We spray nut and fruit orchards under contract and build our own field equipment. Drivers are hard to find for night work and sit close to the chemical. We need a self-driving airblast orchard sprayer: one person in a pickup should watch several machines. They work in dust, heat and corrosive spray, on soft ground ridged by irrigation, and turn on short headlands. Tender trucks bring diesel and water; their water hoses end in 2 inch cam couplings. The fan must take the 914 mm wheel of our towed sprayers.

It may be a premium machine, because a stopped night in season costs more than good parts. Our trade is plate and sheet fabrication. We won't pay for dies or moulds at this volume, and our boring machine takes weldments up to about half a metre.

| Need | Target or limit |
|---|---|
| Volume | 50 a year |
| Spray liquid, rated | 2,271 L |
| Spray pressure | 14 bar |
| Length, width, height | 8.2, 2.9, 2.2 m at most |
| Empty mass | 6,000 kg at most |
| Ground clearance | 350 mm at least |
| Turning, over the whole machine | within 6.5 m radius |
| One wheel on a ridge, all four carrying | 150 mm |
| Slope, full, on soft soil | 15 % |
| Speed between blocks | 10 km/h at least |
| Work on one fuel filling | 9 h |
| Force that trips the touch stop | 200 N at most |
| After a touch at 5 km/h | stops before anything rigid reaches the person |
| Fan guards | ISO 13857 |
| Electrical supply | 12 V |

**Design reasoning**

**What the full machine weighs on**

I budget 5,290 kg empty. With 2,271 kg of liquid and about 280 kg of fuel it weighs 7,840 kg, or 77 kN: with engine and fan at the back of a 4 m wheelbase, I estimate 58 % of that on the rear axle, or 22 kN a wheel.

On soft soil I allow 8 % rolling resistance. A 15 % slope then needs 77 × (0.148 + 0.08) = 17.6 kN at the tyres.

**Turning decides the axles**

Tank, engine and fan in line need a 4 m wheelbase. With only the front wheels steered, and the inner one at 35°, the bumper's corner would sweep √(7.74² + 5.15²) = 9.3 m. Steering both axles against each other puts the turning centre between them, and the rear corner sweeps about 5.8 m. So all four wheels steer.

Mechanical drive would need two steered drive axles and a shaft past the tank. I give each wheel its own hydraulic motor and 25:1 planetary hub instead, bought as one unit. Four wheels at 3,500 N·m and 0.62 m radius push 22.6 kN. The 90 cc pump at 2,200 rpm gives 198 L/min; through four 35 cc motors that is 57 wheel rpm, or 13 km/h before leakage.

**Steering at the worst angle**

One 63.5 mm cylinder an axle turns one knuckle, and a tie rod turns the other. The weakest point is at full lock with the cylinder's wheel on the outside, when the rod pulls it back: 160 bar on 2,210 mm² gives 35.4 kN, on a lever of 160 mm, so 5.7 kN·m. A rear wheel rolling on soil needs about 22 kN × 0.6 × 0.134 m = 1.8 kN·m, and there the tie rod turns the inner wheel 1.9 times as fast, so the pair needs about 5.2. At 140 bar it would have 4.9, slightly short. Pushing, the cylinder, rated 180 bar, gives 50.7 kN: its 25 mm pins bend at about 285 MPa, and the holes in their lugs bear 64. Against a stuck wheel the tie rod carries 46 kN, within its ends' 68, and its pins bend at about 470 MPa, which quenched and tempered 42CrMo4 bears. The margin over 5.2 is thin, and dry concrete asks for more, so a full machine may be slow to leave that lock; to be tested. If it is, the reducing valve must go up to the cylinder's 180 bar, for 6.4 kN·m, once the pins are reckoned for it. The machine must therefore roll while it steers; it won't turn its wheels standing with the brakes set.

The wheel's middle lies 315 mm outside the kingpins, whose bushes are 267 mm apart. At the rear, weight loads each bush with 22 × 315 / 267 = 26 kN. Peak drive adds 23 kN fore and aft on the lower one, 35 kN together before steering forces. On a 45 mm pin that is about 22 MPa, which leaves greased bronze room for them. With the other wheel stuck, cylinder and tie rod add up to 56 kN sideways, which makes 85 kN, or 53 MPa.

**Keeping four wheels on a ridge**

A stiff frame would lift a wheel, so the front beam rocks 5° each way on a centre pin: 2,130 × sin 5° = 186 mm across the track. The price is a short base. At peak torque the front wheels push 16 kN at the ground, 705 mm below the pin. Over cheeks 159 mm apart this adds 72 kN to the weight, for which I allow 19 kN, so one bush sees 91 kN, about 57 MPa. The pin bends at 263 MPa (69.4 kN × 33.9 mm / 8,946 mm³), so it is 42CrMo4. The front brakes can push as hard the other way, and a hard stop shifts about 8 kN onto this axle: that makes 95 kN and 60 MPa on the bush, and 278 MPa in the pin.

**A round tank between the rails**

The tank is a 1,360 mm cylinder, 1,675 long, holding about 2,390 L to the brim: the rated load and 5 % of air. Set on top of the rails it would lift the liquid by 203 mm and use up nearly all the height allowed. I spread the middle rails to 1,030 mm between their inner faces, and the tank's belly drops level with their underside. Two baffles and ribbed heads take the surge.

The rails are 101.6 × 203.2 × 12.7 mm tube in S355. With about 61 kN spread over 4 m, two rails see 30 kN·m. At the tank's bolt holes that is 56 MPa at rest, against a yield of 355; fatigue from shocks, at the holes' edges and the welds, must still be worked out. Shallower tubes lap over the rear axle to let its steering move beneath them.

**Why the engine turns the fan directly**

I estimate the fan at 350 N·m at 2,200 rpm, so 81 kW, still to be tested. Through a pump and motor at 80 % it would take 101 kW. With 19 kW for the spray pump and 12 kW for level travel, that exceeds the 129 kW engine. Directly driven, the sum is 112 kW.

The engine floats on rubber, so a shielded cardan shaft joins its clutch to the fan shaft. Blade tips clear the drum by 5 mm. A spun cone turns the air out through a 210 mm slot, past two pipes of 16 nozzles each. The spray pump stands on the frame with its own hydraulic motor, because a belt from the floating engine would lose its line.

**Touching a person**

Two bars across the full width, one hung 328 mm under the other, slide back 420 mm together on two shafts, against springs. A fixed lower bar would meet a low obstacle unfelt, and its arms would be level with the upper bar after 377 mm. Both bars are tube of only 2 mm wall, because their weight adds friction to the trip force. Each spring is pressed from 925 to 761 mm at 0.34 N/mm, so the pair holds 112 N. Clevises with 36 mm slots let one shaft slide alone for about 195 mm, so that the bars' ends can go back 420 mm too; 21 mm slots would allow them only 280. Switches open once their collars slide out of range, and either of two stop channels cuts the enable supply. The engine stops and spring brakes set on all four wheels.

**Plate, sheet and bores without dies**

At 50 a year nearly everything of ours is cut, folded, rolled, spun, sawn or turned. Loaded plates are S355; whatever spray washes is mostly 304 stainless, 1.9 mm for skins and 3 to 4.8 mm for tank and frames. Engine, wheel drives, pumps, valves and most electronics are bought.

The axles are too large to bore after welding. Their plates are bored first and welded on a setting bar, with 0.25 mm more play in the bores. The knuckles are small enough to bore afterwards. Tanks and engine cage are held through 22 and 18 mm holes by M12 and M10 bolts, with thick hardened washers, to absorb weld scatter.

**Hoses, leads and dirt**

Hoses to each wheel arch over the kingpin in a loop of 200 mm radius, so that steering twists rather than stretches them. The control box is gasketed, and a filter fan blows clean air through it to the lidar and camera windows.

**Building and reaching it**

The frame is welded round the rear axle, then the front axle goes in. Engine, spray pump, spray tank, cooler, side tanks and fan housing follow, then the cage with its doors, control box, roof, hood, bumpers and wheels. The hood opens 48° on gas springs; four side doors lift onto stays. The spray tank's bolts come out from below.

**Check against the brief**

- Volume: met; nothing needs dies or moulds.
- Liquid: met, 2,271 L with 5 % air. The fill valve at the rear has a 2 inch cam coupling for the tender's hose.
- Fan: met, 914 mm.
- Pressure: the pump is rated 380 L/min at 14 bar. That the nozzles get 14 isn't shown: losses at their flow must be worked out, then tested.
- Size: met, 7.32 m long, 2.58 m over the bumper with the wheels straight, 1.97 m over the antennas, against 8.2, 2.9 and 2.2.
- Empty mass: met by the 5,290 kg budget, against 6,000; to be weighed.
- Clearance: met, 395 mm under the tie-down lugs, against 350.
- Turning: met, about 5.8 m against 6.5.
- Ridge: met, 186 mm against 150.
- Slope: met, 22.6 kN against 17.6. Spraying uphill at 5 km/h would need about 133 kW, so it must slow to about 3.5 km/h.
- Travel speed: met, 13 km/h less leakage, against 10.
- Fuel: about 320 L usable at 31 L/h gives 10 h, against 9; to be tested. DEF, at about 4 % of the fuel, needs 9 × 31 × 0.04 = 11.2 L; its tank holds 15 L, a third more, because both rates are estimates.
- Trip force: 112 N from the springs. The guides carry about 700 N when the lower bar is touched, which at a friction of 0.1 adds 70 N: 182 N in all on the level. Down a 15 % slope the 33 kg that slide pull forward with 33 × 9.81 × 0.148 = 48 N, which makes about 230 N: missed there. Shafts of tube with 3 mm wall, 13 kg lighter, and springs eased to 100 N must bring it to about 100 + 60 + 30 = 190 N; the model below doesn't have them yet. Dust may raise it; friction to be tested, and if it is too high, sealed ball bushes must replace the plain ones.
- Stopping: not shown yet. Four brakes of 5 kN·m at 0.62 m radius hold 32.3 kN, so 4.1 m/s², and soil, which I estimate lets the rear wheels alone brake at 2.5, should grip for about 2.5 / 0.58 = 4.3. With 0.1 s of delay, 5 km/h then takes 0.14 + 1.39² / (2 × 4.1) = 0.38 m on the level, of the bars' 420 mm; the rest must also cover the switches' travel. Rear brakes alone would hold 16.1 kN, so 2.1 m/s², and need 0.60 m. Down a 15 % slope, which takes 1.5 m/s² of that, 5 km/h would need 0.51 m, and at 5 % it already needs 0.41 m. So down any slope the controller must hold it to 4 km/h, which needs 0.35 m at 15 %. Grip and delay are to be measured; if they are worse, the bars need more travel.
- Guards: the intake mesh has 24 mm openings 125 mm from the fan, against 120 required: met. The outlet has about 120 mm to the blades, without margin. Both are to be measured; where one falls short, mesh with openings of at most 12 mm, which needs 80 mm, must go in.
- Supply: met, 12 V.
- Heat, dust and spray: purge air and stainless skins are drawn; cooling in the worst heat must still be worked out.
- One person for several machines: camera, lidar and modem are drawn; the software isn't there yet, and radio range is to be tested.
- Cost: not costed.

Three weak spots remain open. An obstacle lower than about 600 mm can pass under both bars and meet the tyres or the front axle unfelt, so only the lidar and camera cover it, and the lower bar's hangers hide a strip about 2.4° wide from the lidar, 40° to each side. A third, lower bar must be added, the trip force summed again, and the camera shown to cover those strips. The fan has no brake and coasts after a stop; unless both its guards prove to keep their distance, it needs one. The front pivot's bushes work hard and depend on grease; their wear must be worked out, and longer ones fitted if it is too fast.

design.py (build123d, millimetres) builds the pieces and their assembly, and ends with product, the parts list, where each made piece names the folder of its shop programs. Its other words: bodies: what moves as one, the first standing still; joins: how the copies of a body hold; joints: a tree, each at 0 in the pose drawn; stops: copies that meet at the end of a range; loops: pins that close a linkage; couples: gears, screws, belts and cables; rolls: how it runs on the floor; springs: their two ends; cables: drawn only; order: each copy with the way it comes from, and how far; show: about six seconds of the product at work; along: threaded on before the wire is fixed; yearly: how many are made in a year; spec: the ratings, loads, sizes and flows of such a product; drives: what moves each axis; tools: tool points with their payload. Part 1 of 6:

FILE: design.py
"""The front axle stands at y = 0 and the machine drives toward -y, so that its left is +x."""

import math
from contextlib import contextmanager
from functools import cache

from build123d import *


# Materials and stock thicknesses
STEEL, MILD, STAINLESS, ALLOY = "structural steel S355", "mild steel S235", "stainless steel 304", "alloy steel 42CrMo4"
BRONZE, ALUMINIUM, NITRILE, FOAM, PTFE, SPRING_STEEL = "phosphor bronze", "aluminium 5052-H32", "rubber NBR", "foam", "PTFE", "stainless spring steel 301"
SKIN, SHEET, STOUT, QUARTER, PLATE, HALF, LUG, SLAB, INCH, BLOCK = 1.9, 3.04, 4.76, 6.35, 9.53, 12.7, 15.88, 19.05, 25.4, 31.75
CLEAR = {4: 4.5, 5: 5.5, 6: 6.6, 8: 9, 10: 11, 12: 13.5, 14: 15.5, 16: 17.5, 20: 22}  # clearance holes
WIDE, LARGE_WASHER = {10: 18, 12: 22}, {10: (28, 4), 12: (35, 5)}  # holes that take up a weldment's scatter, and the hardened DIN 6340 washers that bridge them
PITCH = {4: 0.7, 5: 0.8, 6: 1, 8: 1.25, 10: 1.5, 12: 1.75, 14: 2, 16: 2, 20: 2.5}
HEXAGON = {5: (8, 3.5, 4.7), 6: (10, 4, 5.2), 8: (13, 5.3, 6.8), 10: (16, 6.4, 8.4), 12: (18, 7.5, 10.8), 14: (21, 8.8, 12.8), 16: (24, 10, 14.8), 20: (30, 12.5, 18), 24: (36, 15, 21.5)}  # flats, head, nut
G14, G34, G1, G2 = (13.157, 1.337), (26.441, 1.814), (33.249, 2.309), (59.614, 2.309)  # ISO 228 pipe threads: diameter, pitch

FLANGE_T, BUSH_PRESS, SEAT_PLAY, TIE_THREAD, ARC_THREAD, FAN_TAP = 7.94, 0.08, 0.03, 45, 18, (34, 40)
GASKET_T, RUBBER_SQUEEZED, FOAM_SQUEEZED = 3, 2.5, 2  # as cut, and under the tank's and the control box's lid

# Wheels
WHEELBASE, TRACK, AXLE_Z = 4000, 2130, 620
TYRE_W, LUG_PAIRS, RIM_R, RIM_W = 380, 22, 307.2, 304.8  # 380/85R24 on a W12 x 24 rim, at its running radius
TREAD = ((-16, 0, 50, 620, 562), (30, 4.4, 58, 619.5, 562), (85, 8.1, 50, 615.5, 558), (140, 10.4, 42, 607, 548), (190, 11.3, 42, 595, 525))  # across, degrees, width, top, root
STUD_CIRCLE, HUB_PILOT, HUB_FACE, DISC_T = 275, 220.8, 172, 12  # 8 x M20 wheel fixing
DRIVE_PILOT, DRIVE_CIRCLE, DRIVE_RATIO = 160, 196, 25
MOTOR_PILOT, MOTOR_CIRCLE, MOTOR_FLANGE = 101.6, 127, 14  # SAE B four-bolt face

# Frame, of 4 inch box tube
TUBE_W, TUBE_WALL, TUBE_R = 101.6, 12.7, 19
RAIL_LOW, RAIL_H, NOSE_H, TAIL_H = 480, 203.2, 254, 152.4
RAIL_TOP, TAIL_TOP = RAIL_LOW + RAIL_H, RAIL_LOW + TAIL_H
NOSE_TOP, BRIDGE_TOP, RISER_H = RAIL_TOP + NOSE_H, RAIL_TOP + TAIL_H, RAIL_H - TAIL_H
NOSE_IN, MID_IN, REAR_IN = 230, 515, 345  # inner faces of the rails
NOSE_X, MID_X, REAR_X = (x + TUBE_W / 2 for x in (NOSE_IN, MID_IN, REAR_IN))
NOSE_OUT, MID_OUT, REAR_OUT = (x + TUBE_W for x in (NOSE_IN, MID_IN, REAR_IN))
MID_Y, BRIDGE_Y, LAP = (880, 2595), (3360, 4640), 300
NOSE_Y, REAR_Y, TAIL_Y = (-610, MID_Y[0]), (MID_Y[1] + TUBE_W, BRIDGE_Y[0] + LAP), (BRIDGE_Y[1] - LAP, 5870)
REAR_BUMPER_L, REAR_BUMPER_Y, TIE_DOWN_Y = 1160, TAIL_Y[1] + TUBE_W / 2, (975, 5240)
OUTRIGGER_L, OUTRIGGER_TOP, OUTRIGGER_PITCH, SIDE_LUG, SIDE_LUG_L = 460, 660, 260, 76.2, 340
LUG_HOLE, OUTRIGGER_GAP = 47, 6  # from a side tank's end

# Axles and steering
BEAM, BEAM_L = 127, 940
BEAM_TOP = RAIL_TOP - BLOCK
BEAM_Z = BEAM_TOP - BEAM / 2
KINGPIN_X, YOKE_Z, YOKE_GAP, YOKE_W, EYE_R = 750, 630, 316, 180, 55
JOURNAL, BUSH_D, BUSH_FLANGE, BUSH_LIP, PIN_D, END_PLAY, PIN_PROUD = 45, 55, 75, 5, 25, 0.4, 0.3
JOURNAL_PIN, LINE_PLAY = JOURNAL - 0.03, 0.25  # bores that are welded in line on a setting bar have this much more play
BUSH_BORE = JOURNAL + LINE_PLAY + BUSH_PRESS  # it closes to size as the bush is pressed in
EAR_OUT = YOKE_GAP / 2 - SHEET - END_PLAY - BUSH_LIP
EAR_IN = EAR_OUT - BLOCK
KNUCKLE_U, KNUCKLE_W = 70, 300
DRIVE_U = KNUCKLE_U + INCH
TIE_EYE, TIE_Z, TIE_D, TIE_WALL, BALL_W, TIE_NECK = (120, -230), 632, 41.275, PLATE, 31, 137
TIE_L = 2 * (KINGPIN_X + TIE_EYE[0] - TIE_NECK)
RAM_EYE, RAM_L, RAM_CLOSED, RAM_STROKE, RAM_GAP, RAM_PORTS = (-10, 172), 530, 434, 175, 36, (66, 283)
RAM_X = KINGPIN_X + RAM_EYE[0] - RAM_L
LOCK_IN, LOCK_OUT = 35, 26.6  # inner and outer wheel: the outer lies between the 24.7 of four-wheel and the 29 of two-wheel steering; the cylinder's ends are the stops
PIVOT_Z, ROCK_STOP = 705, (60, 80)  # the front beam rocks on a centre pin
HANGER_Y = BEAM / 2 + BLOCK + BUSH_LIP + END_PLAY + SHEET
SENSOR_U, SENSOR_PITCH, GREASE_WAY, CHEEK_R = -82, 44, (10, 28), 60
KINGPIN_L, KINGPIN_FLANGE, KINGPIN_CIRCLE, KINGPIN_ROOT, YOKE_CHAMFER = 66, (94, 14), 74, 1.5, 2
# Shouldered pins: head diameter and height, shank diameter and length, thread diameter, pitch and length, then the head's flats and their distance from the axis
PIVOT_PIN = (58, 10, (JOURNAL_PIN, 2 * (HANGER_Y + SLAB) + PIN_PROUD), (24, 2, 38), (1, 24))
RAM_PIN = (34, 10, (PIN_D - 0.06, 2 * LUG + RAM_GAP + PIN_PROUD), (20, 2.5, 30), (6, 15))
TIE_PIN = (34, 10, (PIN_D - 0.06, BALL_W + INCH - 0.5), (20, 2.5, 30), (6, 15))
KEEPER, KEEPER_PLAY = (28, 12), 0.3

# Bumpers
BAR_D, BAR_WALL, BAR_R, BAR_Y, BAR_Z, BAR_CORNER, BAR_END = 44.45, 2, 150, -1325, 950, 560, (1280, 175, 45)
SHAFT_D, SHAFT_X, SHAFT_Y, GUIDE_Y, GUIDE_D, BUMPER_TRAVEL = 31.75, 372, (-1285, 300), (-540, 260), 38.1, 420
CLEVIS_W, CLEVIS_L, CLEVIS_GAP, CLEVIS_SLOT, CLEVIS_BOLT, SHAFT_HOLE = 70, 82, SHAFT_D + 0.75, 36, 20, 10.5
COLLAR_D, COLLAR_W, COLLAR_SCREW, GUIDE_BORE, GUIDE_FLANGE, GUIDE_LIP = 52, 14, (21, 7), SHAFT_D + 0.8, 48, 3
GUIDE_EDGE = 37  # from the shaft's axis to the seat of the screw whose tip stands in the bush's wall
SPRING_D, SPRING_WIRE, SPRING_COILS, SPRING_FREE = 42, 3.5, 70, 925
SPRING_L = GUIDE_Y[1] - GUIDE_Y[0] - SLAB - 2 * GUIDE_LIP - COLLAR_W
SWITCH_AT, SWITCH_PITCH = (SHAFT_X, 903), 30
BAR_DROP, BAR_HANGER, BAR_HANGER_X = 328, (31.75, 2), 500  # a second bar hangs under the first and slides with it

# Nose plate and lidar
NOSE_EDGE = ((-745, 980), (-705, 748), (-612, 640))
NOSE_SCREWS, FACE_SCREW_X, FACE_SCREW_Z, FACE_PITCH = ((-585, 890), (-585, 800)), 305, 854, 105
NOSE_TAB, NOSE_WEB_X = (44, 140), 284
LIDAR_AT, LIDAR_D, LIDAR_H, LIDAR_PINS, NICHE_W, NICHE_TOP = (-735, 790), 103, 72, 88.9, 170, 892
SHELF_Y, SHELF_LOW = LIDAR_AT[0] - 58, 655
NICHE_EAR, NICHE_SCREW_Z = (18, 40), 822
NICHE_BACK, NICHE_HOLES, CABLE_HOLE, HOSE_HOLE = LIDAR_AT[0] + 85, ((-20, 850), (20, 825)), 30, 50

# Hood, from the middle of its lower front edge
HOOD_AT = (0, -775, 992)
ROOF_Z, ROOF_X, SKIRT_Z, SKIRT_X, HOOD_L = 1905, 363, 1695, 486, 1660
BROW, CREASE, HOOD_BEND = (310, 15, 96), (405, 1290, 0), 8
HOOD_HINGE, STRUT_TOP, STRUT_FOOT, STRUT_OPEN, STRUT_X, RIB_X = (27, 16), (427, 258), (427, -192), 738, 196, NOSE_IN - HALF - STOUT - 1
HINGE_SCREW, STRUT_SCREW = (10, 10, 8, 13, 16, 7, 5), (12, 30, 10, 16, 18, 8, 6)  # ISO 7379: diameter and length of shoulder, thread and head; key
BOW_S, BOW_H, BOW_LEG, RIB_TAIL = 620, 45, 100, 35  # up the slope, and depths under the top
LIGHT_L, LIGHT_PITCH, CAMERA_S, CAMERA_PITCH, LAMP_PITCH = 510, 300, 300, 50, 70
APRON_S, APRON_L, APRON_ENDS = 35, 200, ((56, 30), (44, 18))  # half width and height at each end

# Spray tank, from the middle of its front face
TANK_R, TANK_Z, TANK_Y, TANK_L = 680, 1160, 900, 1675  # 2387 L to the brim: the rated 2271 L and 5 % of air
HEAD_R, HEAD_SEAM, TOP_ARC, BOTTOM_ARC = TANK_R - SHEET - 0.1, 540, 40, 45  # seams where the sheet's width ends
MANHOLE_D, NECK_Z, LID_D, LID_CIRCLE, LID_SCREWS = 406, (630, 705), 470, 444, 12
NECK_VENT, CAP_D, CAP_THREAD, CAP_LOW, CAP_GAP, LEVEL_Y = (16, 668), 420, (396, 4), 7, 5, 300
FOOT_Y, FOOT_L, FOOT_T, FOOT_PITCH, HEAD_RIB, HEAD_RIB_Z = (415, 1260), 230, FLANGE_T, 120, (1260, 110), 230
BAFFLE_Y = (FOOT_Y[0] + (FOOT_L - FOOT_T + SHEET) / 2, FOOT_Y[1] - (FOOT_L - FOOT_T - SHEET) / 2)  # each backs the shell at the inner webs of two feet
DRAIN_Y, FILL_AT, OUTLET_AT, BYPASS_AT = 1565, (470, -130), (-70, -435), (-250, 510)
DRAIN_DROP, DRAIN_HOSE_Y, HANDLE_D, HANDLE_L = 22, 82, 20, 700
SOCKET_D, SOCKET_L, SOCKET_PROUD, GLAND_SOCKET_D, GLAND_SOCKET_L = 70, 32, 12, 44, 25
DIP_D, DIP_WALL, DIP_LEAD, DIP_R, DIP_DROP = 63.5, 3, 20, 127, 207
AGITATOR_Z, PIPE_D, PIPE_WALL, PIPE_Y, STUB_D, PADDLE_Y, PADDLE_R = -370, 28.575, 4.6, (90, 1585), 19.05, (230, 700, 975, 1385), 230
STUB_Y, CROSS_BOLT, SLEEVE_D, SLEEVE_Y, SLEEVE_L, MOTOR_Y, MOTOR_SHAFT = ((-152, 160), (1515, 1710)), 30, 44.45, -200, 92, -215, 25.4
SAE_A_PILOT, SAE_A_PITCH = 82.55, 106.4

# Side tanks and their covers
SIDE_IN, SIDE_OUT, SIDE_LOW, SIDE_TOP, SIDE_KNEE, SIDE_LEAN, SIDE_Y, SIDE_L = 640, 1125, 505, 1121, 760, 738, 1075, 1245
FILLER_AT, FILLER_D = (1010, 105), 76
SIDE_PORTS, CASE_PORT, SIGHT_AT, SENDER_X = ((1010, 780), (760, 780)), (1010, 930), (1060, 1040), 960  # return, suction; case drain, sight glass, sender and drain plug
OIL_BAFFLE_X, OIL_BAFFLE = 885, (1000, 450)
DEF_COVER, FILLER_COVER = (-1050, -742, 2, 38, 180, 490, (-990, -805)), (900, 1120, 40, 40, 56, 180, (1010,))  # from x, to x, lean of each side, height, length, tabs
COVER_Y, COVER_GAP, TAB, TAB_PITCH, TAB_SCREW = 1090, 1.2, (76, 34), 50, 24
DEF_X, DEF_W, DEF_CAP_Y, DEF_WAY = -925, 230, 90, (-818, 60)

# Roof, engine bay and doors
BAY_Y, BAY_FEET, BAY_FOOT_X, BAY_BOLT = (MID_Y[1], 4128, 5150), (RAIL_TOP, BRIDGE_TOP, TAIL_TOP), (REAR_X - 20, REAR_X + 20), 48
ROOF_Y = (889, 2577, 4130, 5158)
ROOF_RAIL_X, RAIL_FLANGE, ROOF_SCREW_S, ROOF_SCREWS = 483, (50, 205), (28, 180), (5, 5, 3)
DOOR_LOW, DOOR_Y, HINGE_D, HINGE_L, HINGE_INSET, LATCH_ANGLE, SILL, SILL_WALL = 1150, ((2581, 4126), (4132, 5156)), 16, 100, 200, 3.5, 25.4, 3
HINGE_TIP = 12  # from the hinge's axis to the tip of its drop-shaped section
LATCH_INSET, LOUVRE_INSET, STACK_Y, STACK_D, STACK_HOLE, STACK_RING = 110, 110, 4950, 76, 110, 140
STAY_Y, STAY_Z, STAY_EYE, BRACE_AT, BRACE_D = -300, 40, (660, 22), (575, 1420), 38.1
DOME_Y, DOME_PITCH, RADIO_AT, RADIO_PITCH, TAIL_LAMP = (2710, 4660), 120, (218, 985), 120, (285, 1860)

# Engine and drive line
FAN_Z, FLYWHEEL_Y, MOUNT_Y, MOUNT_PITCH, MOUNT_H, SAE_3_PILOT, SAE_3_CIRCLE = 1105, 4060, (3150, 4010), 120, 60, 409.6, 428.6
COOLER_Y, COOLER_PITCH, DIVIDER_Y, VALVE_Y, VALVE_PITCH, FRONT_VALVE = 2820, 120, 3560, 4480, 160, (350, 800)
COOLER_W, COOLER_H, BULKHEAD_Y, BULKHEAD_GAP = 800, 960, COOLER_Y + 25, 5
COOLER_WIRE, COOLER_GAP = 3, 8  # the guard of the cooler's fan, to ISO 13857
BYPASS_WAY, WATER_WAY, ANTENNA_WAY, WATER_HOLE = (-545, 1300), (60, 1786), (10, 1868), 64  # through the bulkhead
PAD_Y, PAD_AT, DECK_Z, DECK_Y, DECK_X, DECK_PITCH = 240, ((185, 295), (-185, 295)), 435, 160, 170, 270
CRADLE_W, CRADLE_H, CRADLE_Y, CRADLE_ROWS, SADDLE_Y, SADDLE_T = 340, 70, (95, 700), (115, 215), (285, 665), 20
CAN_D, CAN_Y, CAN_RISE = 270, (105, 845), 180
SAE_C_PITCH, SAE_B_PITCH, AUXILIARY_PUMP = 181, 146, (160, 170, 260)
CARDAN_Y, CARDAN_HUB, CARDAN_BORES, INSERT_SCREW = (4425, 5114), 100, (50, 45), 47
SHIELD_Y, SHIELD_W, SHIELD_LIP, SHIELD_PITCH, SHIELD_BOLT = (4370, 5164), 230, 32, 300, 19
KEEL_LEGS, KEEL_Y, KEEL_H = ((4490, 4570), (4700, 4780)), (4425, 5110), 60
BED_Y, BED_L, BED_TOP, PUMP_AT, PUMP_H, PUMP_INLET = 4490, 570, 610, (150, 4660), 140, 250
PUMP_FEET, PUMP_MOTOR = ((-80, -90), (80, -90), (-80, 20), (80, 20)), (-235, -110)
MANIFOLD_AT, JUNCTION_AT, MANIFOLD_PITCH = (-245, 4790), (190, 4975), 400
STRAINER_Y, STRAINER_PITCH, STRAINER_PORTS = 4960, 190, 100
BATTERY_Y, SHELF_Z, BATTERY_PITCH = 2940, 560, 390

# Fan and housing, about the fan's axis
FAN_D, FAN_BLADES, FAN_DISH, DRUM_R, DRUM_T, DRUM_L = 914, 9, 75, 462, 2.66, 290
WALL_Y, SLOT, ARCH_R, ARCH_RISE, FLOOR_BOLTS = 5170, 210, 635, 125, (5280, 5420)
ARCH_Y, FLOOR_TOP = WALL_Y + STOUT + SLOT, TAIL_TOP + STOUT
CONE, CONE_T, CONE_R = ((100, 0), (125, 0), (435, 200), (462, 200)), 3.42, 20
MOUTH, MOUTH_R = ((DRUM_R - 2, 0), (470, 0), (482, 38), (510, 38)), 4
GUARD_RINGS, WIRE, GUARD_HUB, GUARD_CIRCLE = (80, 150, 210, 268, 326, 385, 440), 6.35, 36, 998
FAN_SHAFT, FAN_SHAFT_Y, FAN_SHAFT_L, SEAT_D, SEAT_L, KEY, KEY_DEPTH, BEARING_PITCH = 50.8, 5024, 496, 45, 90, (14, 9, 80), 5.5, 111
MESH, MESH_WIRE, NOZZLE_HOLE, NOZZLE_SOCKET = 25.4, 1.6, 6, 12
ARC_R, ARC_D, ARC_WALL, ARC_LEG, ARC_ANGLE, ARC_TAIL, NOZZLE_STEP = 600, 33.7, 4.5, 385, 82, 55, 7.2
VANE_W, VANE_LIP, VANE_STEPS, VANE_SCREWS = 85, 28, (-3.5, 1.5, 6.5, 10.5), (17, 50)  # screws: from the vane's face, and apart
STOP_X, STOP_Z, STOP_PITCH, FILL_X = 525, 856, 60, 640

# Control box
BOX_W, BOX_L, BOX_H, BOX_LIP, BOX_Y, BUFFER_H, BUFFER_GRID = 620, 520, 220, 28, 320, 30, (544, 420)
BOARD, BOARD_T, BOARD_GRID, BOARD_AT, STANDOFF_H = (170, 110), 1.6, (158, 98), (135, 125), 12
TERMINALS = {"battery": (-52, 44.5), "fan": (-20, 44.5), "sensors": (20, 44.5), "lamps": (62, 44.5),
             "computer": (-62, -44.5), "controller": (-40, -44.5), "modem": (-18, -44.5), "stop loop": (18, -44.5), "enable": (52, -44.5)}
ELECTRONICS = {"Navigation computer": ((-125, -95), (230, 180, 80)), "Machine controller": ((135, -95), (200, 170, 48)), "Modem": ((-125, 125), (170, 110, 45)),
               "Safety relay": ((5, 125), (76, 100, 45))}  # place, size
BLOWER_AT, BLOWER_PITCH, GLANDS, AIR_PORTS = (-170, 110), 105, ((40, 70), (110, 70), (180, 70), (250, 70)), ((-50, 150), (50, 150), (140, 150))

X, Y, Z = Vector(1, 0, 0), Vector(0, 1, 0), Vector(0, 0, 1)
SIDES, CUT = (1, -1), Mode.SUBTRACT


# Geometry helpers

def polar(r, degrees):
    return r * math.cos(math.radians(degrees)), r * math.sin(math.radians(degrees))


def ring_of(d, count, first=0):
    return [polar(d / 2, first + 360 * k / count) for k in range(count)]


def grid(w, h):
    return [(a * w / 2, b * h / 2) for a in SIDES for b in SIDES]


def spot(at, z=Z, x=None):
    """A place with its own z, and x, along these directions."""
    return Plane(at, x_dir=x, z_dir=z).location


def facing(y, x=0, z=0):
    """For a plate drawn in (x, z), with its back at y."""
    return spot((x, y, z), -Y, X)


def sideways(x, t, side=1, y=0, z=0):
    """For a plate drawn in (y, z), from x to x + t out on that side."""
    return spot((x if side > 0 else -x - t, y, z), X, Y)


def lengthways(x, y, z):
    return spot((x, y, z), Y, -X)


def outline(*points):
    """A face through (x, y) corners; a third number rounds the corner."""
    runs = []
    for k, point in enumerate(points):
        a, p, b = (Vector(*q[:2]) for q in (points[k - 1], point, points[(k + 1) % len(points)]))
        u, v, r = (a - p).normalized(), (b - p).normalized(), point[2] if len(point) > 2 else 0
        half = math.radians(u.get_angle(v)) / 2
        runs.append([p + u * r / math.tan(half), p + (u + v).normalized() * r * (1 / math.sin(half) - 1), p + v * r / math.tan(half)] if r else [p])
    edges = []
    for run, after in zip(runs, runs[1:] + runs[:1]):
        edges += [Edge.make_three_point_arc(*run)] if len(run) > 1 else []
        edges += [Edge.make_line(run[-1], after[0])] if (run[-1] - after[0]).length > 1e-6 else []
    face = Face(Wire(edges))
    return face if face.normal_at().Z > 0 else -face


def eye(centre, r, *points):
    """A lug: anticlockwise through the points, then on tangents round an eye."""
    c = Vector(*centre)
    reach = lambda p, way: math.degrees(math.atan2(p[1] - c.Y, p[0] - c.X) + way * math.acos(r / math.dist(p, centre)))
    a, b = reach(points[-1], 1), reach(points[0], -1)
    arc = [c + Vector(*polar(r, t)) for t in (a, a + (b - a) % 360 / 2, b)]
    return Face(Wire([*Wire.make_polygon([arc[2], *points, arc[0]], close=False).edges(), Edge.make_three_point_arc(*arc)]))


def strip(t, r, *points):
    """The section of a bent sheet: one face runs through the points, the metal lies to their left, and bends have the inside radius r."""
    ways = [(Vector(*b) - Vector(*a)).normalized() for a, b in zip(points, points[1:])]
    near, far = [], []
    for p, u, v in zip(points, ways[:1] + ways, ways + ways[-1:]):
        turn, q = u.cross(v).Z, Vector(*p) + Z.cross(u + v) * t / (1 + u.dot(v))
        radii = (0, 0) if abs(turn) < 1e-9 else (r + t, r) if turn > 0 else (r, r + t)
        near.append((*p, radii[0]))
        far.append((q.X, q.Y, radii[1]))
    return outline(*near, *far[::-1])


def facet(points, inside):
    """The plane of a flat panel: origin at its first corner, x toward the second, z away from the inside."""
    a, b, c = (Vector(*p) for p in points[:3])
    normal = (b - a).cross(c - a).normalized()
    return Plane(a, x_dir=b - a, z_dir=normal if normal.dot(a - Vector(*inside)) > 0 else -normal)


def folded(t, r, inside, *panels):
    """A sheet folded round a point: each panel is given by its outer corners, and is bent from an earlier one along the edge they share."""
    normals = [facet(p, inside).z_dir for p in panels]
    panels = [[Vector(*q) for q in p] for p in panels]
    folds = []
    for j, panel in enumerate(panels[1:], 1):
        on = lambda i: [q for q in panel if abs((q - panels[i][0]).dot(normals[i])) < 1e-4]
        i = next(i for i in range(j) if len(on(i)) == 2)
        folds.append((i, j, on(i)[0], normals[i].cross(normals[j]).normalized(), normals[i].get_angle(normals[j])))
    tangents = []
    for i, j, point, axis, angle in folds:
        for k, way in ((i, normals[i].cross(axis)), (j, axis.cross(normals[j]))):
            start = point + way * (r + t) * math.tan(math.radians(angle / 2))
            tangents.append((k, start, way))
            kept = []
            for p, q in zip(panels[k], panels[k][1:] + panels[k][:1]):
                u, v = (p - start).dot(way), (q - start).dot(way)
                kept += [p] * (u > 0) + ([p + (q - p) * (u / (u - v))] if u * v < 0 else [])
            panels[k] = kept
    solids = [Solid.extrude(Face(Wire.make_polygon(p)), -normal * t) for p, normal in zip(panels, normals)]
    for (i, j, point, axis, angle), pair in zip(folds, zip(tangents[::2], tangents[1::2])):
        spans = [sorted((q - start).dot(axis) for q in panels[k] if abs((q - start).dot(way)) < 1e-6) for k, start, way in pair]
        a, b = (pair[0][1] + axis * s for s in (max(s[0] for s in spans), min(s[-1] for s in spans)))
        section = Face(Wire.make_polygon([a, b, b - normals[i] * t, a - normals[i] * t]))
        solids.append(Solid.revolve(section, angle, Axis(a - normals[i] * (r + t), axis)))
    return solids[0].fuse(*solids[1:], tol=1e-5).clean()


def bar(d, start, end, mode=Mode.ADD):
    """A round bar, or a hole, between two points."""
    way = Vector(*end) - Vector(*start)
    add(Solid.make_cylinder(d / 2, way.length, Plane(start, z_dir=way)), mode=mode)


def block(x, y, z, r=0, mode=Mode.ADD):
    """A block between these limits; its edges along z are rounded to r."""
    face = outline((x[0], y[0], r), (x[1], y[0], r), (x[1], y[1], r), (x[0], y[1], r))
    add(Solid.extrude(face.translate((0, 0, z[0])), Z * (z[1] - z[0])), mode=mode)


def bores(d, points, start=-1, end=60, on=Plane.XY):
    """Holes square to a plane, between two heights above it."""
    add([Solid.make_cylinder(d / 2, end - start, on.offset(start).shift_origin(on.from_local_coords((*p, start)))) for p in points], mode=CUT)


def slots(planes, length, width):
    """Round-ended slots through a sheet, one about the origin of each plane."""
    add([plane * Solid.extrude(oblong(length, width, width / 2).translate((0, 0, -5)), Z * 10) for plane in planes], mode=CUT)


def spun(*profile, mode=Mode.ADD):
    """A body of revolution about z through (radius, z) corners."""
    revolve(Plane.XZ * outline(*profile), Axis.Z, mode=mode)


def hexagon(flats, z0, z1, mode=Mode.ADD):
    extrude(outline(*ring_of(flats / math.cos(math.pi / 6), 6)).translate((0, 0, z0)), z1 - z0, mode=mode)


def flat(t, face, *holes):
    """A cut plate with its holes, each given as (diameter, centres)."""
    with BuildPart() as plate:
        extrude(face, t)
        for d, centres in holes:
            bores(d, centres)
    return plate.part


def disc(d):
    return Face(Wire.make_circle(d / 2))


def oblong(w, h, r=0):
    return outline((-w / 2, -h / 2, r), (w / 2, -h / 2, r), (w / 2, h / 2, r), (-w / 2, h / 2, r))


def box_tube(h, length, *holes, w=TUBE_W, wall=TUBE_WALL, r=TUBE_R, through=()):
    """Box tube along z; holes in its top wall are given as (diameter, x, z), those through top and bottom as (diameter, z)."""
    with BuildPart() as tube:
        with BuildSketch():
            RectangleRounded(w, h, r)
            RectangleRounded(w - 2 * wall, h - 2 * wall, r - wall, mode=CUT)
        extrude(amount=length)
        for d, x, z in holes:
            bar(d, (x, 0, z), (x, h, z), CUT)
        for d, z in through:
            bar(d, (0, -h, z), (0, h, z), CUT)
    return tube.part


def round_tube(d, wall, length, *cross_holes):
    """Tube along z, or bar if it has no wall; cross holes are given as (diameter, z)."""
    with BuildPart() as tube:
        with BuildSketch():
            Circle(d / 2)
            if wall:
                Circle(d / 2 - wall, mode=CUT)
        extrude(amount=length)
        for hole, z in cross_holes:
            bar(hole, (0, -d, z), (0, d, z), CUT)
    return tube.part


def angle_bar(leg, wall, length, *holes):
    """Angle along z with its heel on the axis; holes in the leg along x are given as (diameter, x, z)."""
    with BuildPart() as angle:
        extrude(outline((0, 0), (leg, 0), (leg, wall), (wall, wall), (wall, leg), (0, leg)), length)
        for d, x, z in holes:
            bar(d, (x, -1, z), (x, wall + 1, z), CUT)
    return angle.part


def rolled(r, t, first, last, length):
    """A shell of outer radius r along y, between two angles counted from +x toward +z."""
    a, b = Vector(polar(1, first)[0], 0, polar(1, first)[1]), Y * length
    return Solid.revolve(Face(Wire.make_polygon([a * (r - t), a * r, a * r + b, a * (r - t) + b])), last - first, Axis((0, 0, 0), -Y))


def radial(r, degrees, y):
    """The plane that touches a shell along y at that angle: x along the shell, z outward."""
    c, s = polar(1, degrees)
    return Plane((r * c, y, r * s), x_dir=Y, z_dir=(c, 0, s))


def span(limits):
    return limits[1] - limits[0]


def about(middle, pitch):
    return middle - pitch / 2, middle + pitch / 2


# Frame

def make_front_cross_member():
    return box_tube(RAIL_H, 2 * MID_OUT)


def make_rear_cross_member():
    return box_tube(RAIL_H, 2 * MID_OUT, *[(10, BAY_BOLT - TUBE_W / 2, MID_OUT + s * x) for s in SIDES for x in BAY_FOOT_X])


def make_mid_rail():
    return box_tube(RAIL_H, span(MID_Y), through=[(WIDE[12], TANK_Y + y - MID_Y[0]) for foot in FOOT_Y for y in about(foot, FOOT_PITCH)])


def nose_rail(side):
    with BuildPart() as rail:
        add(box_tube(NOSE_H, span(NOSE_Y), *[(8, side * (NOSE_X - BUFFER_GRID[0] / 2), y - NOSE_Y[0]) for y in about(BOX_Y, BUFFER_GRID[1])]))
        for y, z in NOSE_SCREWS:
            bar(8, (0, z - RAIL_TOP - NOSE_H / 2, y - NOSE_Y[0]), (-side * TUBE_W, z - RAIL_TOP - NOSE_H / 2, y - NOSE_Y[0]), CUT)
    return rail.part


def make_left_nose_rail():
    return nose_rail(1)


def make_right_nose_rail():
    return nose_rail(-1)


def make_rear_rail():
    return box_tube(RAIL_H, span(REAR_Y), *[(12, 0, y - REAR_Y[0]) for y in (*about(COOLER_Y, COOLER_PITCH), *about(MOUNT_Y[0], MOUNT_PITCH))])


def make_bridge_rail():
    """Carries the frame over the rear axle and its steering."""
    return box_tube(TAIL_H, span(BRIDGE_Y), *[(12, 0, y - BRIDGE_Y[0]) for y in (*about(DIVIDER_Y, VALVE_PITCH), *about(MOUNT_Y[1], MOUNT_PITCH), *about(VALVE_Y, VALVE_PITCH))],
                    *[(10, x, BAY_Y[1] + BAY_BOLT - BRIDGE_Y[0]) for x in about(0, span(BAY_FOOT_X))])


def make_riser():
    return box_tube(RISER_H, LAP, wall=QUARTER, r=HALF)


def tail_rail(*holes):
    return box_tube(TAIL_H, span(TAIL_Y), *[(12, 0, y - TAIL_Y[0]) for y in (*FLOOR_BOLTS, *holes)], *[(10, x, BAY_Y[2] + STOUT - BAY_BOLT - TAIL_Y[0]) for x in about(0, span(BAY_FOOT_X))])


def make_tail_rail():
    return tail_rail()


def make_strainer_rail():
    """The left tail rail, which also carries the strainer."""
    return tail_rail(*about(STRAINER_Y, STRAINER_PITCH))


def make_rear_bumper():
    return box_tube(TUBE_W, REAR_BUMPER_L, *[(8, 0, REAR_BUMPER_L / 2 + x) for x in about(STOP_X, STOP_PITCH)])


def make_cross_member_cap():
    return flat(STOUT, oblong(TUBE_W - 10, RAIL_H - 10, TUBE_R - 5), (10, [(0, 25 - RAIL_H / 2)]))


def make_bumper_cap():
    return flat(STOUT, oblong(TUBE_W - 10, TUBE_W - 10, TUBE_R - 5))


def make_fill_bracket():
    return flat(PLATE, eye((FILL_X - REAR_BUMPER_L / 2, 85), 62, (-70, 0), (0, 0)), (G2[0] + 1, [(FILL_X - REAR_BUMPER_L / 2, 85)]))


def make_fish_plate():
    return flat(PLATE, oblong(LAP - 60, 280, 25))


def make_kick_gusset():
    return flat(PLATE, outline((-230, 0), (-230, -15), (-15, -175), (0, -175), (0, -25), (-25, 0)))


def make_front_plate():
    return flat(PLATE, oblong(2 * NOSE_OUT - 14, NOSE_H - 14, HALF), (60, [(0, 20)]))


def make_hanger():
    """One of the two cross plates that hold the front axle's centre pin."""
    with BuildPart() as plate:
        extrude(outline((-NOSE_IN, 165), (-NOSE_IN, 5), (-95, 5), (-45, -55, 20), (45, -55, 20), (95, 5), (NOSE_IN, 5), (NOSE_IN, 165)), SLAB)
        bores(JOURNAL + LINE_PLAY, [(0, 0)])
        bores(80, [(-130, 90), (130, 90)])  # ways for harness and hoses
    return plate.part


def make_rock_stop():
    return flat(STOUT, oblong(*ROCK_STOP))


def make_axle_seat():
    return flat(BLOCK, oblong(80, 100, 5))


def make_outrigger():
    return angle_bar(TUBE_W, TUBE_WALL, OUTRIGGER_L, *[(CLEAR[12], LUG_HOLE - OUTRIGGER_GAP, z) for z in about(OUTRIGGER_L / 2, OUTRIGGER_PITCH)])


def make_tie_down():
    return flat(LUG, outline((-90, 0), (-55, -85, 35), (55, -85, 35), (90, 0)), (40, [(-32, -42), (32, -42)]))


def make_shaft_guide():
    """Holds a bumper shaft's bush; drawn from the shaft's axis."""
    inner, centre = NOSE_OUT - SHAFT_X, (SWITCH_AT[0] - SHAFT_X, SWITCH_AT[1] - BAR_Z)
    face = outline((inner, -110), (0, -110), (GUIDE_EDGE, -60), (GUIDE_EDGE, 38, 20), (inner, 38, 20))
    with BuildPart() as guide:
        add(flat(SLAB, face, (GUIDE_D, [(0, 0)]), (5, [(x, centre[1]) for x in about(centre[0], SWITCH_PITCH)])))
        bar(6, (0, 0, SLAB / 2), (GUIDE_EDGE, 0, SLAB / 2), CUT)  # M6 for the bush's screw
    return guide.part


def make_hinge_lug():
    """Drawn from the hood's hinge axis."""
    return flat(HALF, eye((0, 0), 15, (150, -66), (150, -150), (270, -150), (270, -55)), (8, [(0, 0)]))


def make_strut_pad():
    return flat(SLAB, disc(60), (10, [(0, 0)]))


def make_valve_pad():
    return flat(LUG, oblong(VALVE_PITCH + 60, 100, 8), (12, [(x, 0) for x in about(0, VALVE_PITCH)]))


def make_pump_bed():
    """Drawn in the machine's x and y, from its front edge."""
    holes = [(x, JUNCTION_AT[1]) for x in about(JUNCTION_AT[0], VALVE_PITCH)] + [(MANIFOLD_AT[0], y) for y in about(MANIFOLD_AT[1], MANIFOLD_PITCH)]
    holes += [(PUMP_AT[0] + x, PUMP_AT[1] + y) for x, y in PUMP_FEET]
    return flat(HALF, oblong(2 * REAR_IN, BED_L).translate((0, BED_L / 2, 0)), (12, [(x, y - BED_Y) for x, y in holes]))


SHIELD_HOLES = [sum(SHIELD_Y) / 2 + k * SHIELD_PITCH for k in (-1, 0, 1)]


def make_shield_keel():
    """Stands on the pump bed and holds the drive line's shield; drawn in the machine's y and z."""
    top = FAN_Z - SHIELD_W / 2 - 2
    low = top - KEEL_H
    legs = [corner for a, b in KEEL_LEGS for corner in ((a, low, 20), (a, BED_TOP), (b, BED_TOP), (b, low, 20))]
    face = outline((KEEL_Y[0], top, 5), (KEEL_Y[0], low, 10), *legs, (KEEL_Y[1], low, 10), (KEEL_Y[1], top, 5))
    return flat(PLATE, face, (CLEAR[6], [(y, FAN_Z - SHIELD_W / 2 - SHIELD_BOLT) for y in SHIELD_HOLES]))


def make_drain_bracket():
    """Under the left rail: carries the drain valve's handle and the end of its hose."""
    face = outline((-40, 0), (-40, -DRAIN_DROP - 26, 15), (DRAIN_HOSE_Y + 40, -DRAIN_DROP - 26, 15), (DRAIN_HOSE_Y + 40, 0))
    return flat(QUARTER, face, (HANDLE_D + 6, [(0, -DRAIN_DROP)]), (31, [(DRAIN_HOSE_Y, -DRAIN_DROP)]))


def make_battery_shelf():
    with BuildPart() as shelf:
        extrude(strip(PLATE, HALF, (0, 100), (0, 0), (215, 0)), BATTERY_PITCH + 60)
        bores(8, [(115, z) for z in about(BATTERY_PITCH / 2 + 30, BATTERY_PITCH)], -12, 1, Plane.XZ)
    return shelf.part


# Axles; plates at the beam's end are drawn from the kingpin, x outward

def make_axle_beam():
    return box_tube(BEAM, BEAM_L, w=BEAM, wall=HALF, r=INCH)


def make_yoke_back():
    return flat(SLAB, oblong(YOKE_W + 20, YOKE_GAP + 2 * INCH + 20, 10))


def make_yoke_plate():
    """Its top face, on which the kingpin's flange lies, looks away from the knuckle."""
    root, r = BEAM_L / 2 + SLAB - KINGPIN_X, JOURNAL / 2
    with BuildPart() as plate:
        extrude(eye((0, 0), EYE_R, (root + 140, YOKE_W / 2), (root, YOKE_W / 2), (root, -YOKE_W / 2), (root + 140, -YOKE_W / 2)), INCH)
        spun((0, 0), (r, 0), (r, INCH - YOKE_CHAMFER), (r + YOKE_CHAMFER, INCH), (0, INCH), mode=CUT)
        bores(12, ring_of(KINGPIN_CIRCLE, 4, 45))
        bores(6, [(SENSOR_U, y) for y in about(0, SENSOR_PITCH)])
    return plate.part


def make_yoke_gusset():
    """A web from one yoke plate to the other."""
    half = [(0, 15), (15, 0), (130, 0), (130, 10), (80, 60, 30)]
    return flat(HALF, outline(*half, *[(x, YOKE_GAP - y, *r) for x, y, *r in half[::-1]]))


def make_beam_gusset():
    return flat(PLATE, outline((12, 0), (85, 0), (85, 8), (8, 80), (0, 80), (0, 12)))


def make_pivot_cheek():
    low = BEAM_Z - PIVOT_Z - 25
    with BuildPart() as cheek:
        extrude(eye((0, 0), CHEEK_R, (-95, low + 70), (-95, low), (95, low), (95, low + 70)), BLOCK)
        bores(BUSH_D, [(0, 0)])
        for d, depth in ((6, GREASE_WAY[0]), (5, CHEEK_R)):  # M6 for the grease nipple
            bar(d, (0, CHEEK_R + 1, BLOCK / 2), (0, CHEEK_R - depth, BLOCK / 2), CUT)
    return cheek.part


def make_anchor_lug():
    back = BEAM / 2 - RAM_EYE[1]
    return flat(LUG, eye((0, 0), 31, (-80, back), (85, back), (31, -48)), (PIN_D, [(0, 0)]))


def make_knuckle_plate():
    """Drawn from the wheel's axis; takes the wheel drive's pilot and its eight screws."""
    low, high = about(YOKE_Z - AXLE_Z, 2 * EAR_IN)
    face = outline((-KNUCKLE_W / 2, low, 10), (KNUCKLE_W / 2, low, 10), (KNUCKLE_W / 2, high, 10), (-KNUCKLE_W / 2, high, 10))
    return flat(INCH, face, (DRIVE_PILOT, [(0, 0)]), (CLEAR[16], ring_of(DRIVE_CIRCLE, 8, 22.5)))


def make_knuckle_ear():
    return flat(BLOCK, eye((0, 0), EYE_R, (35, -100), (DRIVE_U - 8, -100), (DRIVE_U - 8, 100), (35, 100)), (BUSH_D, [(0, 0)]))


def knuckle_fork(side):
    """The corners of a fork that grips an edge of the knuckle plate; it is welded through, on both faces."""
    inner, outer = KNUCKLE_U, DRIVE_U + 0.5
    corners = [(25, -40), (inner, -40), (inner, 0.5), (outer, 0.5), (outer, -32), (outer + 25, -32), (outer + 25, 20)]
    return [(u, side * (KNUCKLE_W / 2 + v)) for u, v in corners]


def make_steering_arm():
    """Its eye lies outboard of the kingpin, so that the inner wheel turns further."""
    return flat(INCH, eye(TIE_EYE, 32, *knuckle_fork(-1)[-2::-1]), (PIN_D, [TIE_EYE]))


def make_ram_lug():
    return flat(LUG, eye(RAM_EYE, 31, *knuckle_fork(1)), (PIN_D, [RAM_EYE]))


def make_tie_rod():
    with BuildPart() as rod:
        add(round_tube(TIE_D, TIE_WALL, TIE_L))
        for end, way in ((0, 1), (TIE_L, -1)):
            bar(24, (0, 0, end), (0, 0, end + way * TIE_THREAD), CUT)  # M24 x 2 for a rod end
    return rod.part


def flanged_bush(d, bore, length, flange, lip):
    """Pressed into its bore."""
    r, inner = (d + BUSH_PRESS) / 2, bore / 2
    with BuildPart() as bush:
        spun((inner + 0.5, -lip), (flange / 2, -lip), (flange / 2, 0), (r, 0), (r, length - 1.5), (r - 0.5, length), (inner + 0.5, length), (inner, length - 0.5), (inner, 0.5 - lip))
    return bush.part


AXLE_BUSH, GUIDE_BUSH = (BUSH_D, BUSH_BORE, BLOCK, BUSH_FLANGE, BUSH_LIP), (GUIDE_D, GUIDE_BORE, SLAB, GUIDE_FLANGE, GUIDE_LIP)


def make_bush():
    """For the kingpins and the centre pin."""
    with BuildPart() as bush:
        add(flanged_bush(*AXLE_BUSH))
        bar(4, (0, 0, BLOCK / 2), (BUSH_D, 0, BLOCK / 2), CUT)  # grease
    return bush.part


def make_shim():
    """Thrust shim of a knuckle or of the front axle; its thickness is chosen from 1.5 to 4.8 to suit the fork as welded."""
    return flat(SHEET, disc(BUSH_FLANGE), (JOURNAL + 0.6, [(0, 0)]))


def pin_profile(head, height, shank, thread, flats):
    """(radius, z) of a shouldered pin from its head to its tip, with a lead-in on the shank and a relief behind the thread."""
    r, z = shank[0] / 2, shank[1]
    d, pitch, length = thread
    root = d / 2 - 0.7 * pitch
    return [(head / 2 - 1, -height), (head / 2, 1 - height), (head / 2, 0), (r, 0), (r, z - 0.4), (r - 0.4, z),
            (root, z), (root, z + 4), (d / 2, z + 4), (d / 2, z + length - 0.75 * pitch), (d / 2 - 0.75 * pitch, z + length)]


def shouldered_pin(sizes):
    """The flats on its head take a spanner, or lie against a keeper."""
    profile, (count, distance) = pin_profile(*sizes), sizes[-1]
    with BuildPart() as pin:
        spun((0, profile[0][1]), *profile, (0, profile[-1][1]))
        with Locations([Rot(0, 0, 360 * k / count) * Pos(0, distance, 0) for k in range(count)]):
            Box(sizes[0], sizes[0], sizes[1], align=(Align.CENTER, Align.MIN, Align.MAX), mode=CUT)
    return pin.part


KINGPIN_OUTLET = KINGPIN_L - BLOCK / 2


def make_kingpin():
    """A trunnion of one diameter through yoke plate and bush, bolted on by its flange."""
    r, (flange, height) = JOURNAL_PIN / 2, KINGPIN_FLANGE
    with BuildPart() as pin:
        spun((0, -height), (flange / 2 - 1, -height), (flange / 2, 1 - height), (flange / 2, 0), (r, 0, KINGPIN_ROOT), (r, KINGPIN_L - 1), (r - 1, KINGPIN_L), (0, KINGPIN_L))
        bores(CLEAR[12], ring_of(KINGPIN_CIRCLE, 4, 45), -height, 0)
        for d, depth in zip((6, 5), GREASE_WAY):  # M6 for the grease nipple
            bar(d, (0, 0, KINGPIN_L), (0, 0, KINGPIN_L - depth), CUT)
        bar(4, (0, 0, KINGPIN_OUTLET), (JOURNAL, 0, KINGPIN_OUTLET), CUT)
    return pin.part


def make_pin_keeper():
    """Welded beside a pin's flat, so that the pin turns neither with its nut nor in its bores."""
    return flat(QUARTER, oblong(*KEEPER))


def make_pivot_pin():
    return shouldered_pin(PIVOT_PIN)


def make_ram_pin():
    return shouldered_pin(RAM_PIN)


def make_tie_pin():
    return shouldered_pin(TIE_PIN)


def make_pivot_washer():
    return flat(QUARTER, disc(70), (25, [(0, 0)]))


# Bumpers

BAR_SWEEP = math.hypot(*BAR_END[1:])  # the ends are bent in one plane, which leans up toward the back


def make_bumper_bar():
    with BuildPart() as tube:
        with BuildLine() as path:
            FilletPolyline((-BAR_END[0], BAR_SWEEP), (-BAR_CORNER, 0), (BAR_CORNER, 0), (BAR_END[0], BAR_SWEEP), radius=BAR_R)
        with BuildSketch(Plane((-BAR_END[0], BAR_SWEEP, 0), z_dir=(BAR_END[0] - BAR_CORNER, -BAR_SWEEP, 0))):
            Circle(BAR_D / 2)
            Circle(BAR_D / 2 - BAR_WALL, mode=CUT)
        sweep(path=path.wire())
    return tube.part


def make_bumper_shaft():
    return round_tube(SHAFT_D, 0, span(SHAFT_Y), (SHAFT_HOLE, CLEVIS_BOLT))


CLEVIS_PIN = SHAFT_Y[0] + CLEVIS_BOLT - BAR_Y


def make_clevis_cheek():
    """A pair hinges the bar on a shaft, with play sideways: a push at one end slides that shaft alone. Drawn from the bar's axis."""
    root, w = math.sqrt(BAR_D ** 2 - CLEVIS_GAP ** 2) / 2, CLEVIS_W / 2
    with BuildPart() as cheek:
        extrude(outline((-w, root), (w, root), (w, CLEVIS_L, 15), (-w, CLEVIS_L, 15)), QUARTER)
        slots([Plane((0, CLEVIS_PIN, QUARTER / 2))], CLEVIS_SLOT, CLEAR[10])
    return cheek.part


def make_guide_bush():
    """A screw's tip in its cross hole holds it when frost or creep has eased the press fit."""
    with BuildPart() as bush:
        add(flanged_bush(*GUIDE_BUSH))
        bar(CLEAR[6], (0, 0, SLAB / 2), (GUIDE_D, 0, SLAB / 2), CUT)
    return bush.part


def make_bar_cap():
    return flat(SHEET, disc(BAR_D - BAR_WALL), (4, [(0, 11 - BAR_D / 2)]))


def make_bar_hanger():
    """Coped to both bars; drawn from the lower one's axis."""
    with BuildPart() as hanger:
        add(round_tube(*BAR_HANGER, BAR_DROP))
        for z in (0, BAR_DROP):
            bar(BAR_D + 0.1, (-BAR_D, 0, z), (BAR_D, 0, z), CUT)
    return hanger.part


def make_bumper_spring():
    return round_tube(SPRING_D, SPRING_WIRE, SPRING_L)


# Nose plate, drawn in the machine's own coordinates

NOSE_SIDE = NOSE_OUT + SKIN


def nose_y(z):
    """The nose plate's outer face at that height."""
    (y0, z0), (y1, z1) = NOSE_EDGE[:2] if z >= NOSE_EDGE[1][1] else NOSE_EDGE[1:]
    return y0 + (y1 - y0) * (z - z0) / (z1 - z0)


NOSE_FACE = facet([(0, *NOSE_EDGE[1]), (1, *NOSE_EDGE[1]), (0, *NOSE_EDGE[0])], (0, 0, 850))
NOSE_TABS = [NOSE_FACE.shift_origin((s * FACE_SCREW_X, nose_y(FACE_SCREW_Z), FACE_SCREW_Z)) for s in SIDES]
NICHE_EARS = [NOSE_FACE.shift_origin((s * (NICHE_W / 2 + 4 + NICHE_EAR[0] / 2), nose_y(NICHE_SCREW_Z), NICHE_SCREW_Z)) for s in SIDES]
FACE_SCREWS = [(0, y) for y in about(0, FACE_PITCH)]


def make_nose_tab():
    return flat(PLATE, oblong(*NOSE_TAB, 5), (8, FACE_SCREWS))


def make_nose_web():
    """From the frame's front plate to a nose tab; drawn in the machine's y and z."""
    low, high = (tuple(NOSE_TABS[0].from_local_coords((0, y, -SKIN - PLATE)))[1:] for y in about(0, NOSE_TAB[1] - 20))
    return flat(QUARTER, outline(low, (NOSE_Y[0] - PLATE, low[1]), (NOSE_Y[0] - PLATE, high[1]), high))


def make_nose_plate():
    top, knee, chin = NOSE_EDGE
    w, back = NOSE_SIDE, NOSE_SCREWS[0][0] + 25
    cheeks = [[(s * w, *top), (s * w, nose_y(770), 770), (s * w, back, 770), (s * w, back, 925)] for s in SIDES]
    with BuildPart() as plate:
        add(folded(SKIN, SKIN, (0, -500, 850), [(w, *top), (-w, *top), (-w, *knee), (w, *knee)], [(w - 5, *knee), (5 - w, *knee), (-300, *chin), (300, *chin)], *cheeks))
        low, high = ((z - knee[1]) / NOSE_FACE.y_dir.Z for z in (LIDAR_AT[1] - 4, NICHE_TOP))
        extrude(NOSE_FACE * oblong(NICHE_W - 8, high - low, 4).translate((0, (low + high) / 2, 0)), 5, both=True, mode=CUT)
        bores(CLEAR[8], NOSE_SCREWS, -400, 400, Plane.YZ)
        for tab, ear in zip(NOSE_TABS, NICHE_EARS):
            bores(CLEAR[10], FACE_SCREWS, -5, 5, tab)
            bores(CLEAR[6], [(0, 0)], -5, 5, ear)
    return plate.part


def make_lidar_shelf():
    """The box that stands out under the lidar; its top reaches back into the niche."""
    y, z, w, low = SHELF_Y, LIDAR_AT[1], NICHE_W / 2, SHELF_LOW
    with BuildPart() as shelf:
        add(folded(SKIN, SKIN, (0, y + 30, z - 50), [(w, y, z), (-w, y, z), (-w, y, low), (w, y, low)], [(w - 8, y, z), (8 - w, y, z), (8 - w, y + 120, z), (w - 8, y + 120, z)]))
        bores(CLEAR[6], [(0, LIDAR_AT[0])], z - 5, z + 5)
        bores(4.3, [(x, LIDAR_AT[0]) for x in about(0, LIDAR_PINS)], z - 5, z + 5)
    return shelf.part


def make_shelf_cheek():
    y, top, knee = SHELF_Y + SKIN, LIDAR_AT[1] - 5, NOSE_EDGE[1]
    return flat(SKIN, outline((y, top), (y, SHELF_LOW), *[(nose_y(z) - 0.05, z) for z in (SHELF_LOW, knee[1], top)]))

def make_lidar_niche():
    """Back and sides of the recess, screwed on behind the window."""
    w, back, low, high = NICHE_W / 2 + 4, NICHE_BACK, LIDAR_AT[1] - 15, NICHE_TOP + 12
    inner = lambda z: nose_y(z) + SKIN + 0.1
    with BuildPart() as niche:
        add(folded(SKIN, SKIN, (0, back - 30, low + 50), [(w, back, low), (-w, back, low), (-w, back, high), (w, back, high)],
                   *[[(s * w, back, low), (s * w, back, high), (s * w, inner(high), high), (s * w, inner(low), low)] for s in SIDES]))
        bores(CABLE_HOLE, NICHE_HOLES, -back - 5, 5 - back, Plane.XZ)  # purge air and lead
    return niche.part


def make_niche_ear():
    return flat(QUARTER, oblong(*NICHE_EAR), (6, [(0, 0)]))


# Hood

HOOD_INSIDE, SEAM_DROP = (0, 1000, 200), 1.14
RIDGE, EAVE = (ROOF_X, HOOD_L, ROOF_Z - HOOD_AT[2]), (SKIRT_X, HOOD_L, SKIRT_Z - HOOD_AT[2])
SKIRT_PLANE = facet([BROW, RIDGE, EAVE], HOOD_INSIDE)
CHIN = (SKIRT_PLANE.origin.dot(SKIRT_PLANE.z_dir) / SKIRT_PLANE.z_dir.X, 0, 0)
HOOD_TOP = facet([(0, *BROW[1:]), BROW, RIDGE], HOOD_INSIDE)  # y runs up the slope
HOOD_FRONT = facet([(0, BROW[1] * 0.56, BROW[2] * 0.56), (1, BROW[1] * 0.56, BROW[2] * 0.56), CHIN], HOOD_INSIDE)


def flipped(point, side):
    return side * point[0], *point[1:]


def cheek_panels(side):
    """The two flats of a hood side; their top edge lies just under the skirt's."""
    top = Vector(*EAVE) - Z * SEAM_DROP
    tip = Vector(*CHIN) + (Vector(*EAVE) - Vector(*CHIN)) * 0.03 - Z * SEAM_DROP
    normal = facet([top, CREASE, tip], HOOD_INSIDE).z_dir
    toe = Vector(tip.X + normal.Z * tip.Z / normal.X, tip.Y, 0)
    return [[flipped(tuple(p), side) for p in panel] for panel in ([top, CREASE, toe, tip], [(SKIRT_X, HOOD_L, 0), CREASE, top])]


def on_cheek(side, panel, along, down):
    """A plane on a hood side, so far along one edge of a flat and so far off it."""
    points = cheek_panels(side)[panel]
    plane = facet([points[0], points[-1] if panel == 0 else points[1], points[2]], HOOD_INSIDE)
    way = plane.y_dir * (1 if plane.y_dir.dot(Vector(*points[2 - (panel == 0)]) - plane.origin) > 0 else -1)
    return plane.shift_origin(plane.origin + plane.x_dir * along + way * down)


LAMP_PLANES = {s: on_cheek(s, 0, 235, 38) for s in SIDES}
HOOD_LATCHES = {s: on_cheek(s, 1, 70, 55) for s in SIDES}


def make_hood():
    """Drawn on its sloping top, from the middle of the brow."""
    brow, ridge, eave, chin = (tuple(HOOD_TOP.to_local_coords(Vector(*p))) for p in (BROW, RIDGE, EAVE, CHIN))
    with BuildPart() as hood:
        add(folded(SKIN, HOOD_BEND, (0, 900, -300), [brow, ridge, flipped(ridge, -1), flipped(brow, -1)], *[[flipped(p, s) for p in (brow, ridge, eave, chin)] for s in SIDES]))
        bores(CLEAR[6], [(x, CAMERA_S) for x in about(0, CAMERA_PITCH)], -5, 5)
        bores(36, [(0, CAMERA_S + 35)], -5, 5)  # lead and purge air
    return hood.part


def make_hood_lip():
    """Welded in under the brow; drawn from the middle of the light bar."""
    chin, brow = (HOOD_FRONT.to_local_coords(Vector(*p)) for p in (CHIN, BROW))
    half = [(chin.X - 2.2, chin.Y), (brow.X - 1.5, brow.Y - 1.6, HOOD_BEND + 1)]
    return flat(SKIN, outline(*half, *[flipped(p, -1) for p in half[::-1]]), (CLEAR[6], [(x, 0) for x in about(0, LIGHT_PITCH)]), (12, [(0, 0)]))


def hood_side(side):
    with BuildPart() as panel:
        add(folded(SKIN, SKIN, flipped((900, 1000, 200), side), *cheek_inner(side)))
        bores(CLEAR[5], [(x, 0) for x in about(0, LAMP_PITCH)], -5, 5, LAMP_PLANES[side])
        bores(10, [(0, 0)], -5, 5, LAMP_PLANES[side])
        bores(22.4, [(0, 0)], -5, 5, HOOD_LATCHES[side])
    return panel.part


def cheek_inner(side):
    """The crease is hollow, so the sheet is folded from its inner face."""
    panels = cheek_panels(side)
    a, b = (facet(p, HOOD_INSIDE).z_dir for p in panels)
    return [[Vector(*p) - (a + b) * SKIN / (1 + a.dot(b)) for p in panel] for panel in panels]


def make_left_hood_side():
    return hood_side(1)


def make_right_hood_side():
    return hood_side(-1)


def make_hood_rib():
    """Stiffens the hood, and takes its hinge and strut."""
    under = lambda s, depth=0: tuple(HOOD_TOP.from_local_coords((0, s, -SKIN - depth)))[1:]
    y, z = HOOD_HINGE
    face = outline((y - 16, z - 16, 15), (y + 20, z - 16, 10), (y + 62, z + 52, 20), (STRUT_TOP[0] + 10, STRUT_TOP[1] - 24, 20), under(BOW_S, RIB_TAIL), under(BOW_S), under(12))
    return flat(STOUT, face, (HINGE_SCREW[0] + 0.3, [HOOD_HINGE]), (10.2, [STRUT_TOP]))


HOOD_BOW = HOOD_TOP.location * facing(BOW_S + STOUT, z=-SKIN)


def make_hood_bow():
    """Carries the ribs' ends across to the skirts and keeps the hood in shape; drawn from the middle of its top edge."""
    def width(depth):
        middle = HOOD_TOP.from_local_coords((0, BOW_S, -SKIN - depth))
        return ((SKIRT_PLANE.origin - middle).dot(SKIRT_PLANE.z_dir) - SKIN) / SKIRT_PLANE.z_dir.X

    half = [(width(0), 0, HOOD_BEND + 1), (width(BOW_LEG), -BOW_LEG), (width(BOW_LEG) - 15, -BOW_LEG, 5), (width(BOW_H) - 55, -BOW_H, 40)]
    return flat(STOUT, outline(*half, *[flipped(p, -1) for p in half[::-1]]))


def make_camera_apron():
    """Leads the purge air over the camera's window; drawn on the hood's slope."""
    (front, nose), (back, tail) = APRON_ENDS
    top = [(front, 0, nose), (-front, 0, nose), (-back, APRON_L, tail), (back, APRON_L, tail)]
    wall = lambda a, b: [tuple(a + (b - a) * k) for k in (0.03, 0.97)]
    sides = [wall(Vector(*top[k]), Vector(*top[3 - k])) for k in (0, 1)] + [[(front - 5, 0, nose), (5 - front, 0, nose)]]
    with BuildPart() as apron:
        add(folded(SKIN, SKIN, (0, APRON_L / 2, 5), top, *[[a, b, (*b[:2], 0), (*a[:2], 0)] for a, b in sides]))
    return apron.part


def make_latch_keeper():
    return flat(STOUT, outline((-45, 0), (-45, -62, 6), (-13.5, -62, 3), (0, 0)))


# Spray tank

def make_tank_side():
    with BuildPart() as shell:
        add(rolled(TANK_R, SHEET, BOTTOM_ARC - 90, 90 - TOP_ARC, TANK_L))
    return shell.part


def pierced_shell(first, last, *holes):
    """A shell with holes for upright pipes, each given as (diameter, y) and cut square to the sheet."""
    inner = min(rolled(TANK_R, SHEET, first, last, TANK_L).faces().filter_by(GeomType.CYLINDER), key=lambda f: f.area)
    with BuildPart() as shell:
        thicken(inner.cut(*[Solid.make_cylinder(d / 2 + 0.15, 4 * TANK_R, Plane((0, y, -2 * TANK_R))) for d, y in holes]).faces()[0], -SHEET)
    return shell.part


def make_tank_top():
    return pierced_shell(90 - TOP_ARC, 90 + TOP_ARC, (MANHOLE_D, TANK_L / 2), (GLAND_SOCKET_D, LEVEL_Y))


def make_tank_bottom():
    return pierced_shell(270 - BOTTOM_ARC, 270 + BOTTOM_ARC, (SOCKET_D, DRAIN_Y))


def round_wall(t, low, high):
    with BuildPart() as wall:
        with BuildSketch():
            Circle(HEAD_R)
            with Locations((0, (low + high) / 2)):
                Rectangle(3 * HEAD_R, high - low, mode=Mode.INTERSECT)
        extrude(amount=t)
    return wall.part


def make_front_head():
    with BuildPart() as head:
        add(round_wall(STOUT, -TANK_R, HEAD_SEAM))
        bores(GLAND_SOCKET_D + 0.3, [(0, AGITATOR_Z)])
    return head.part
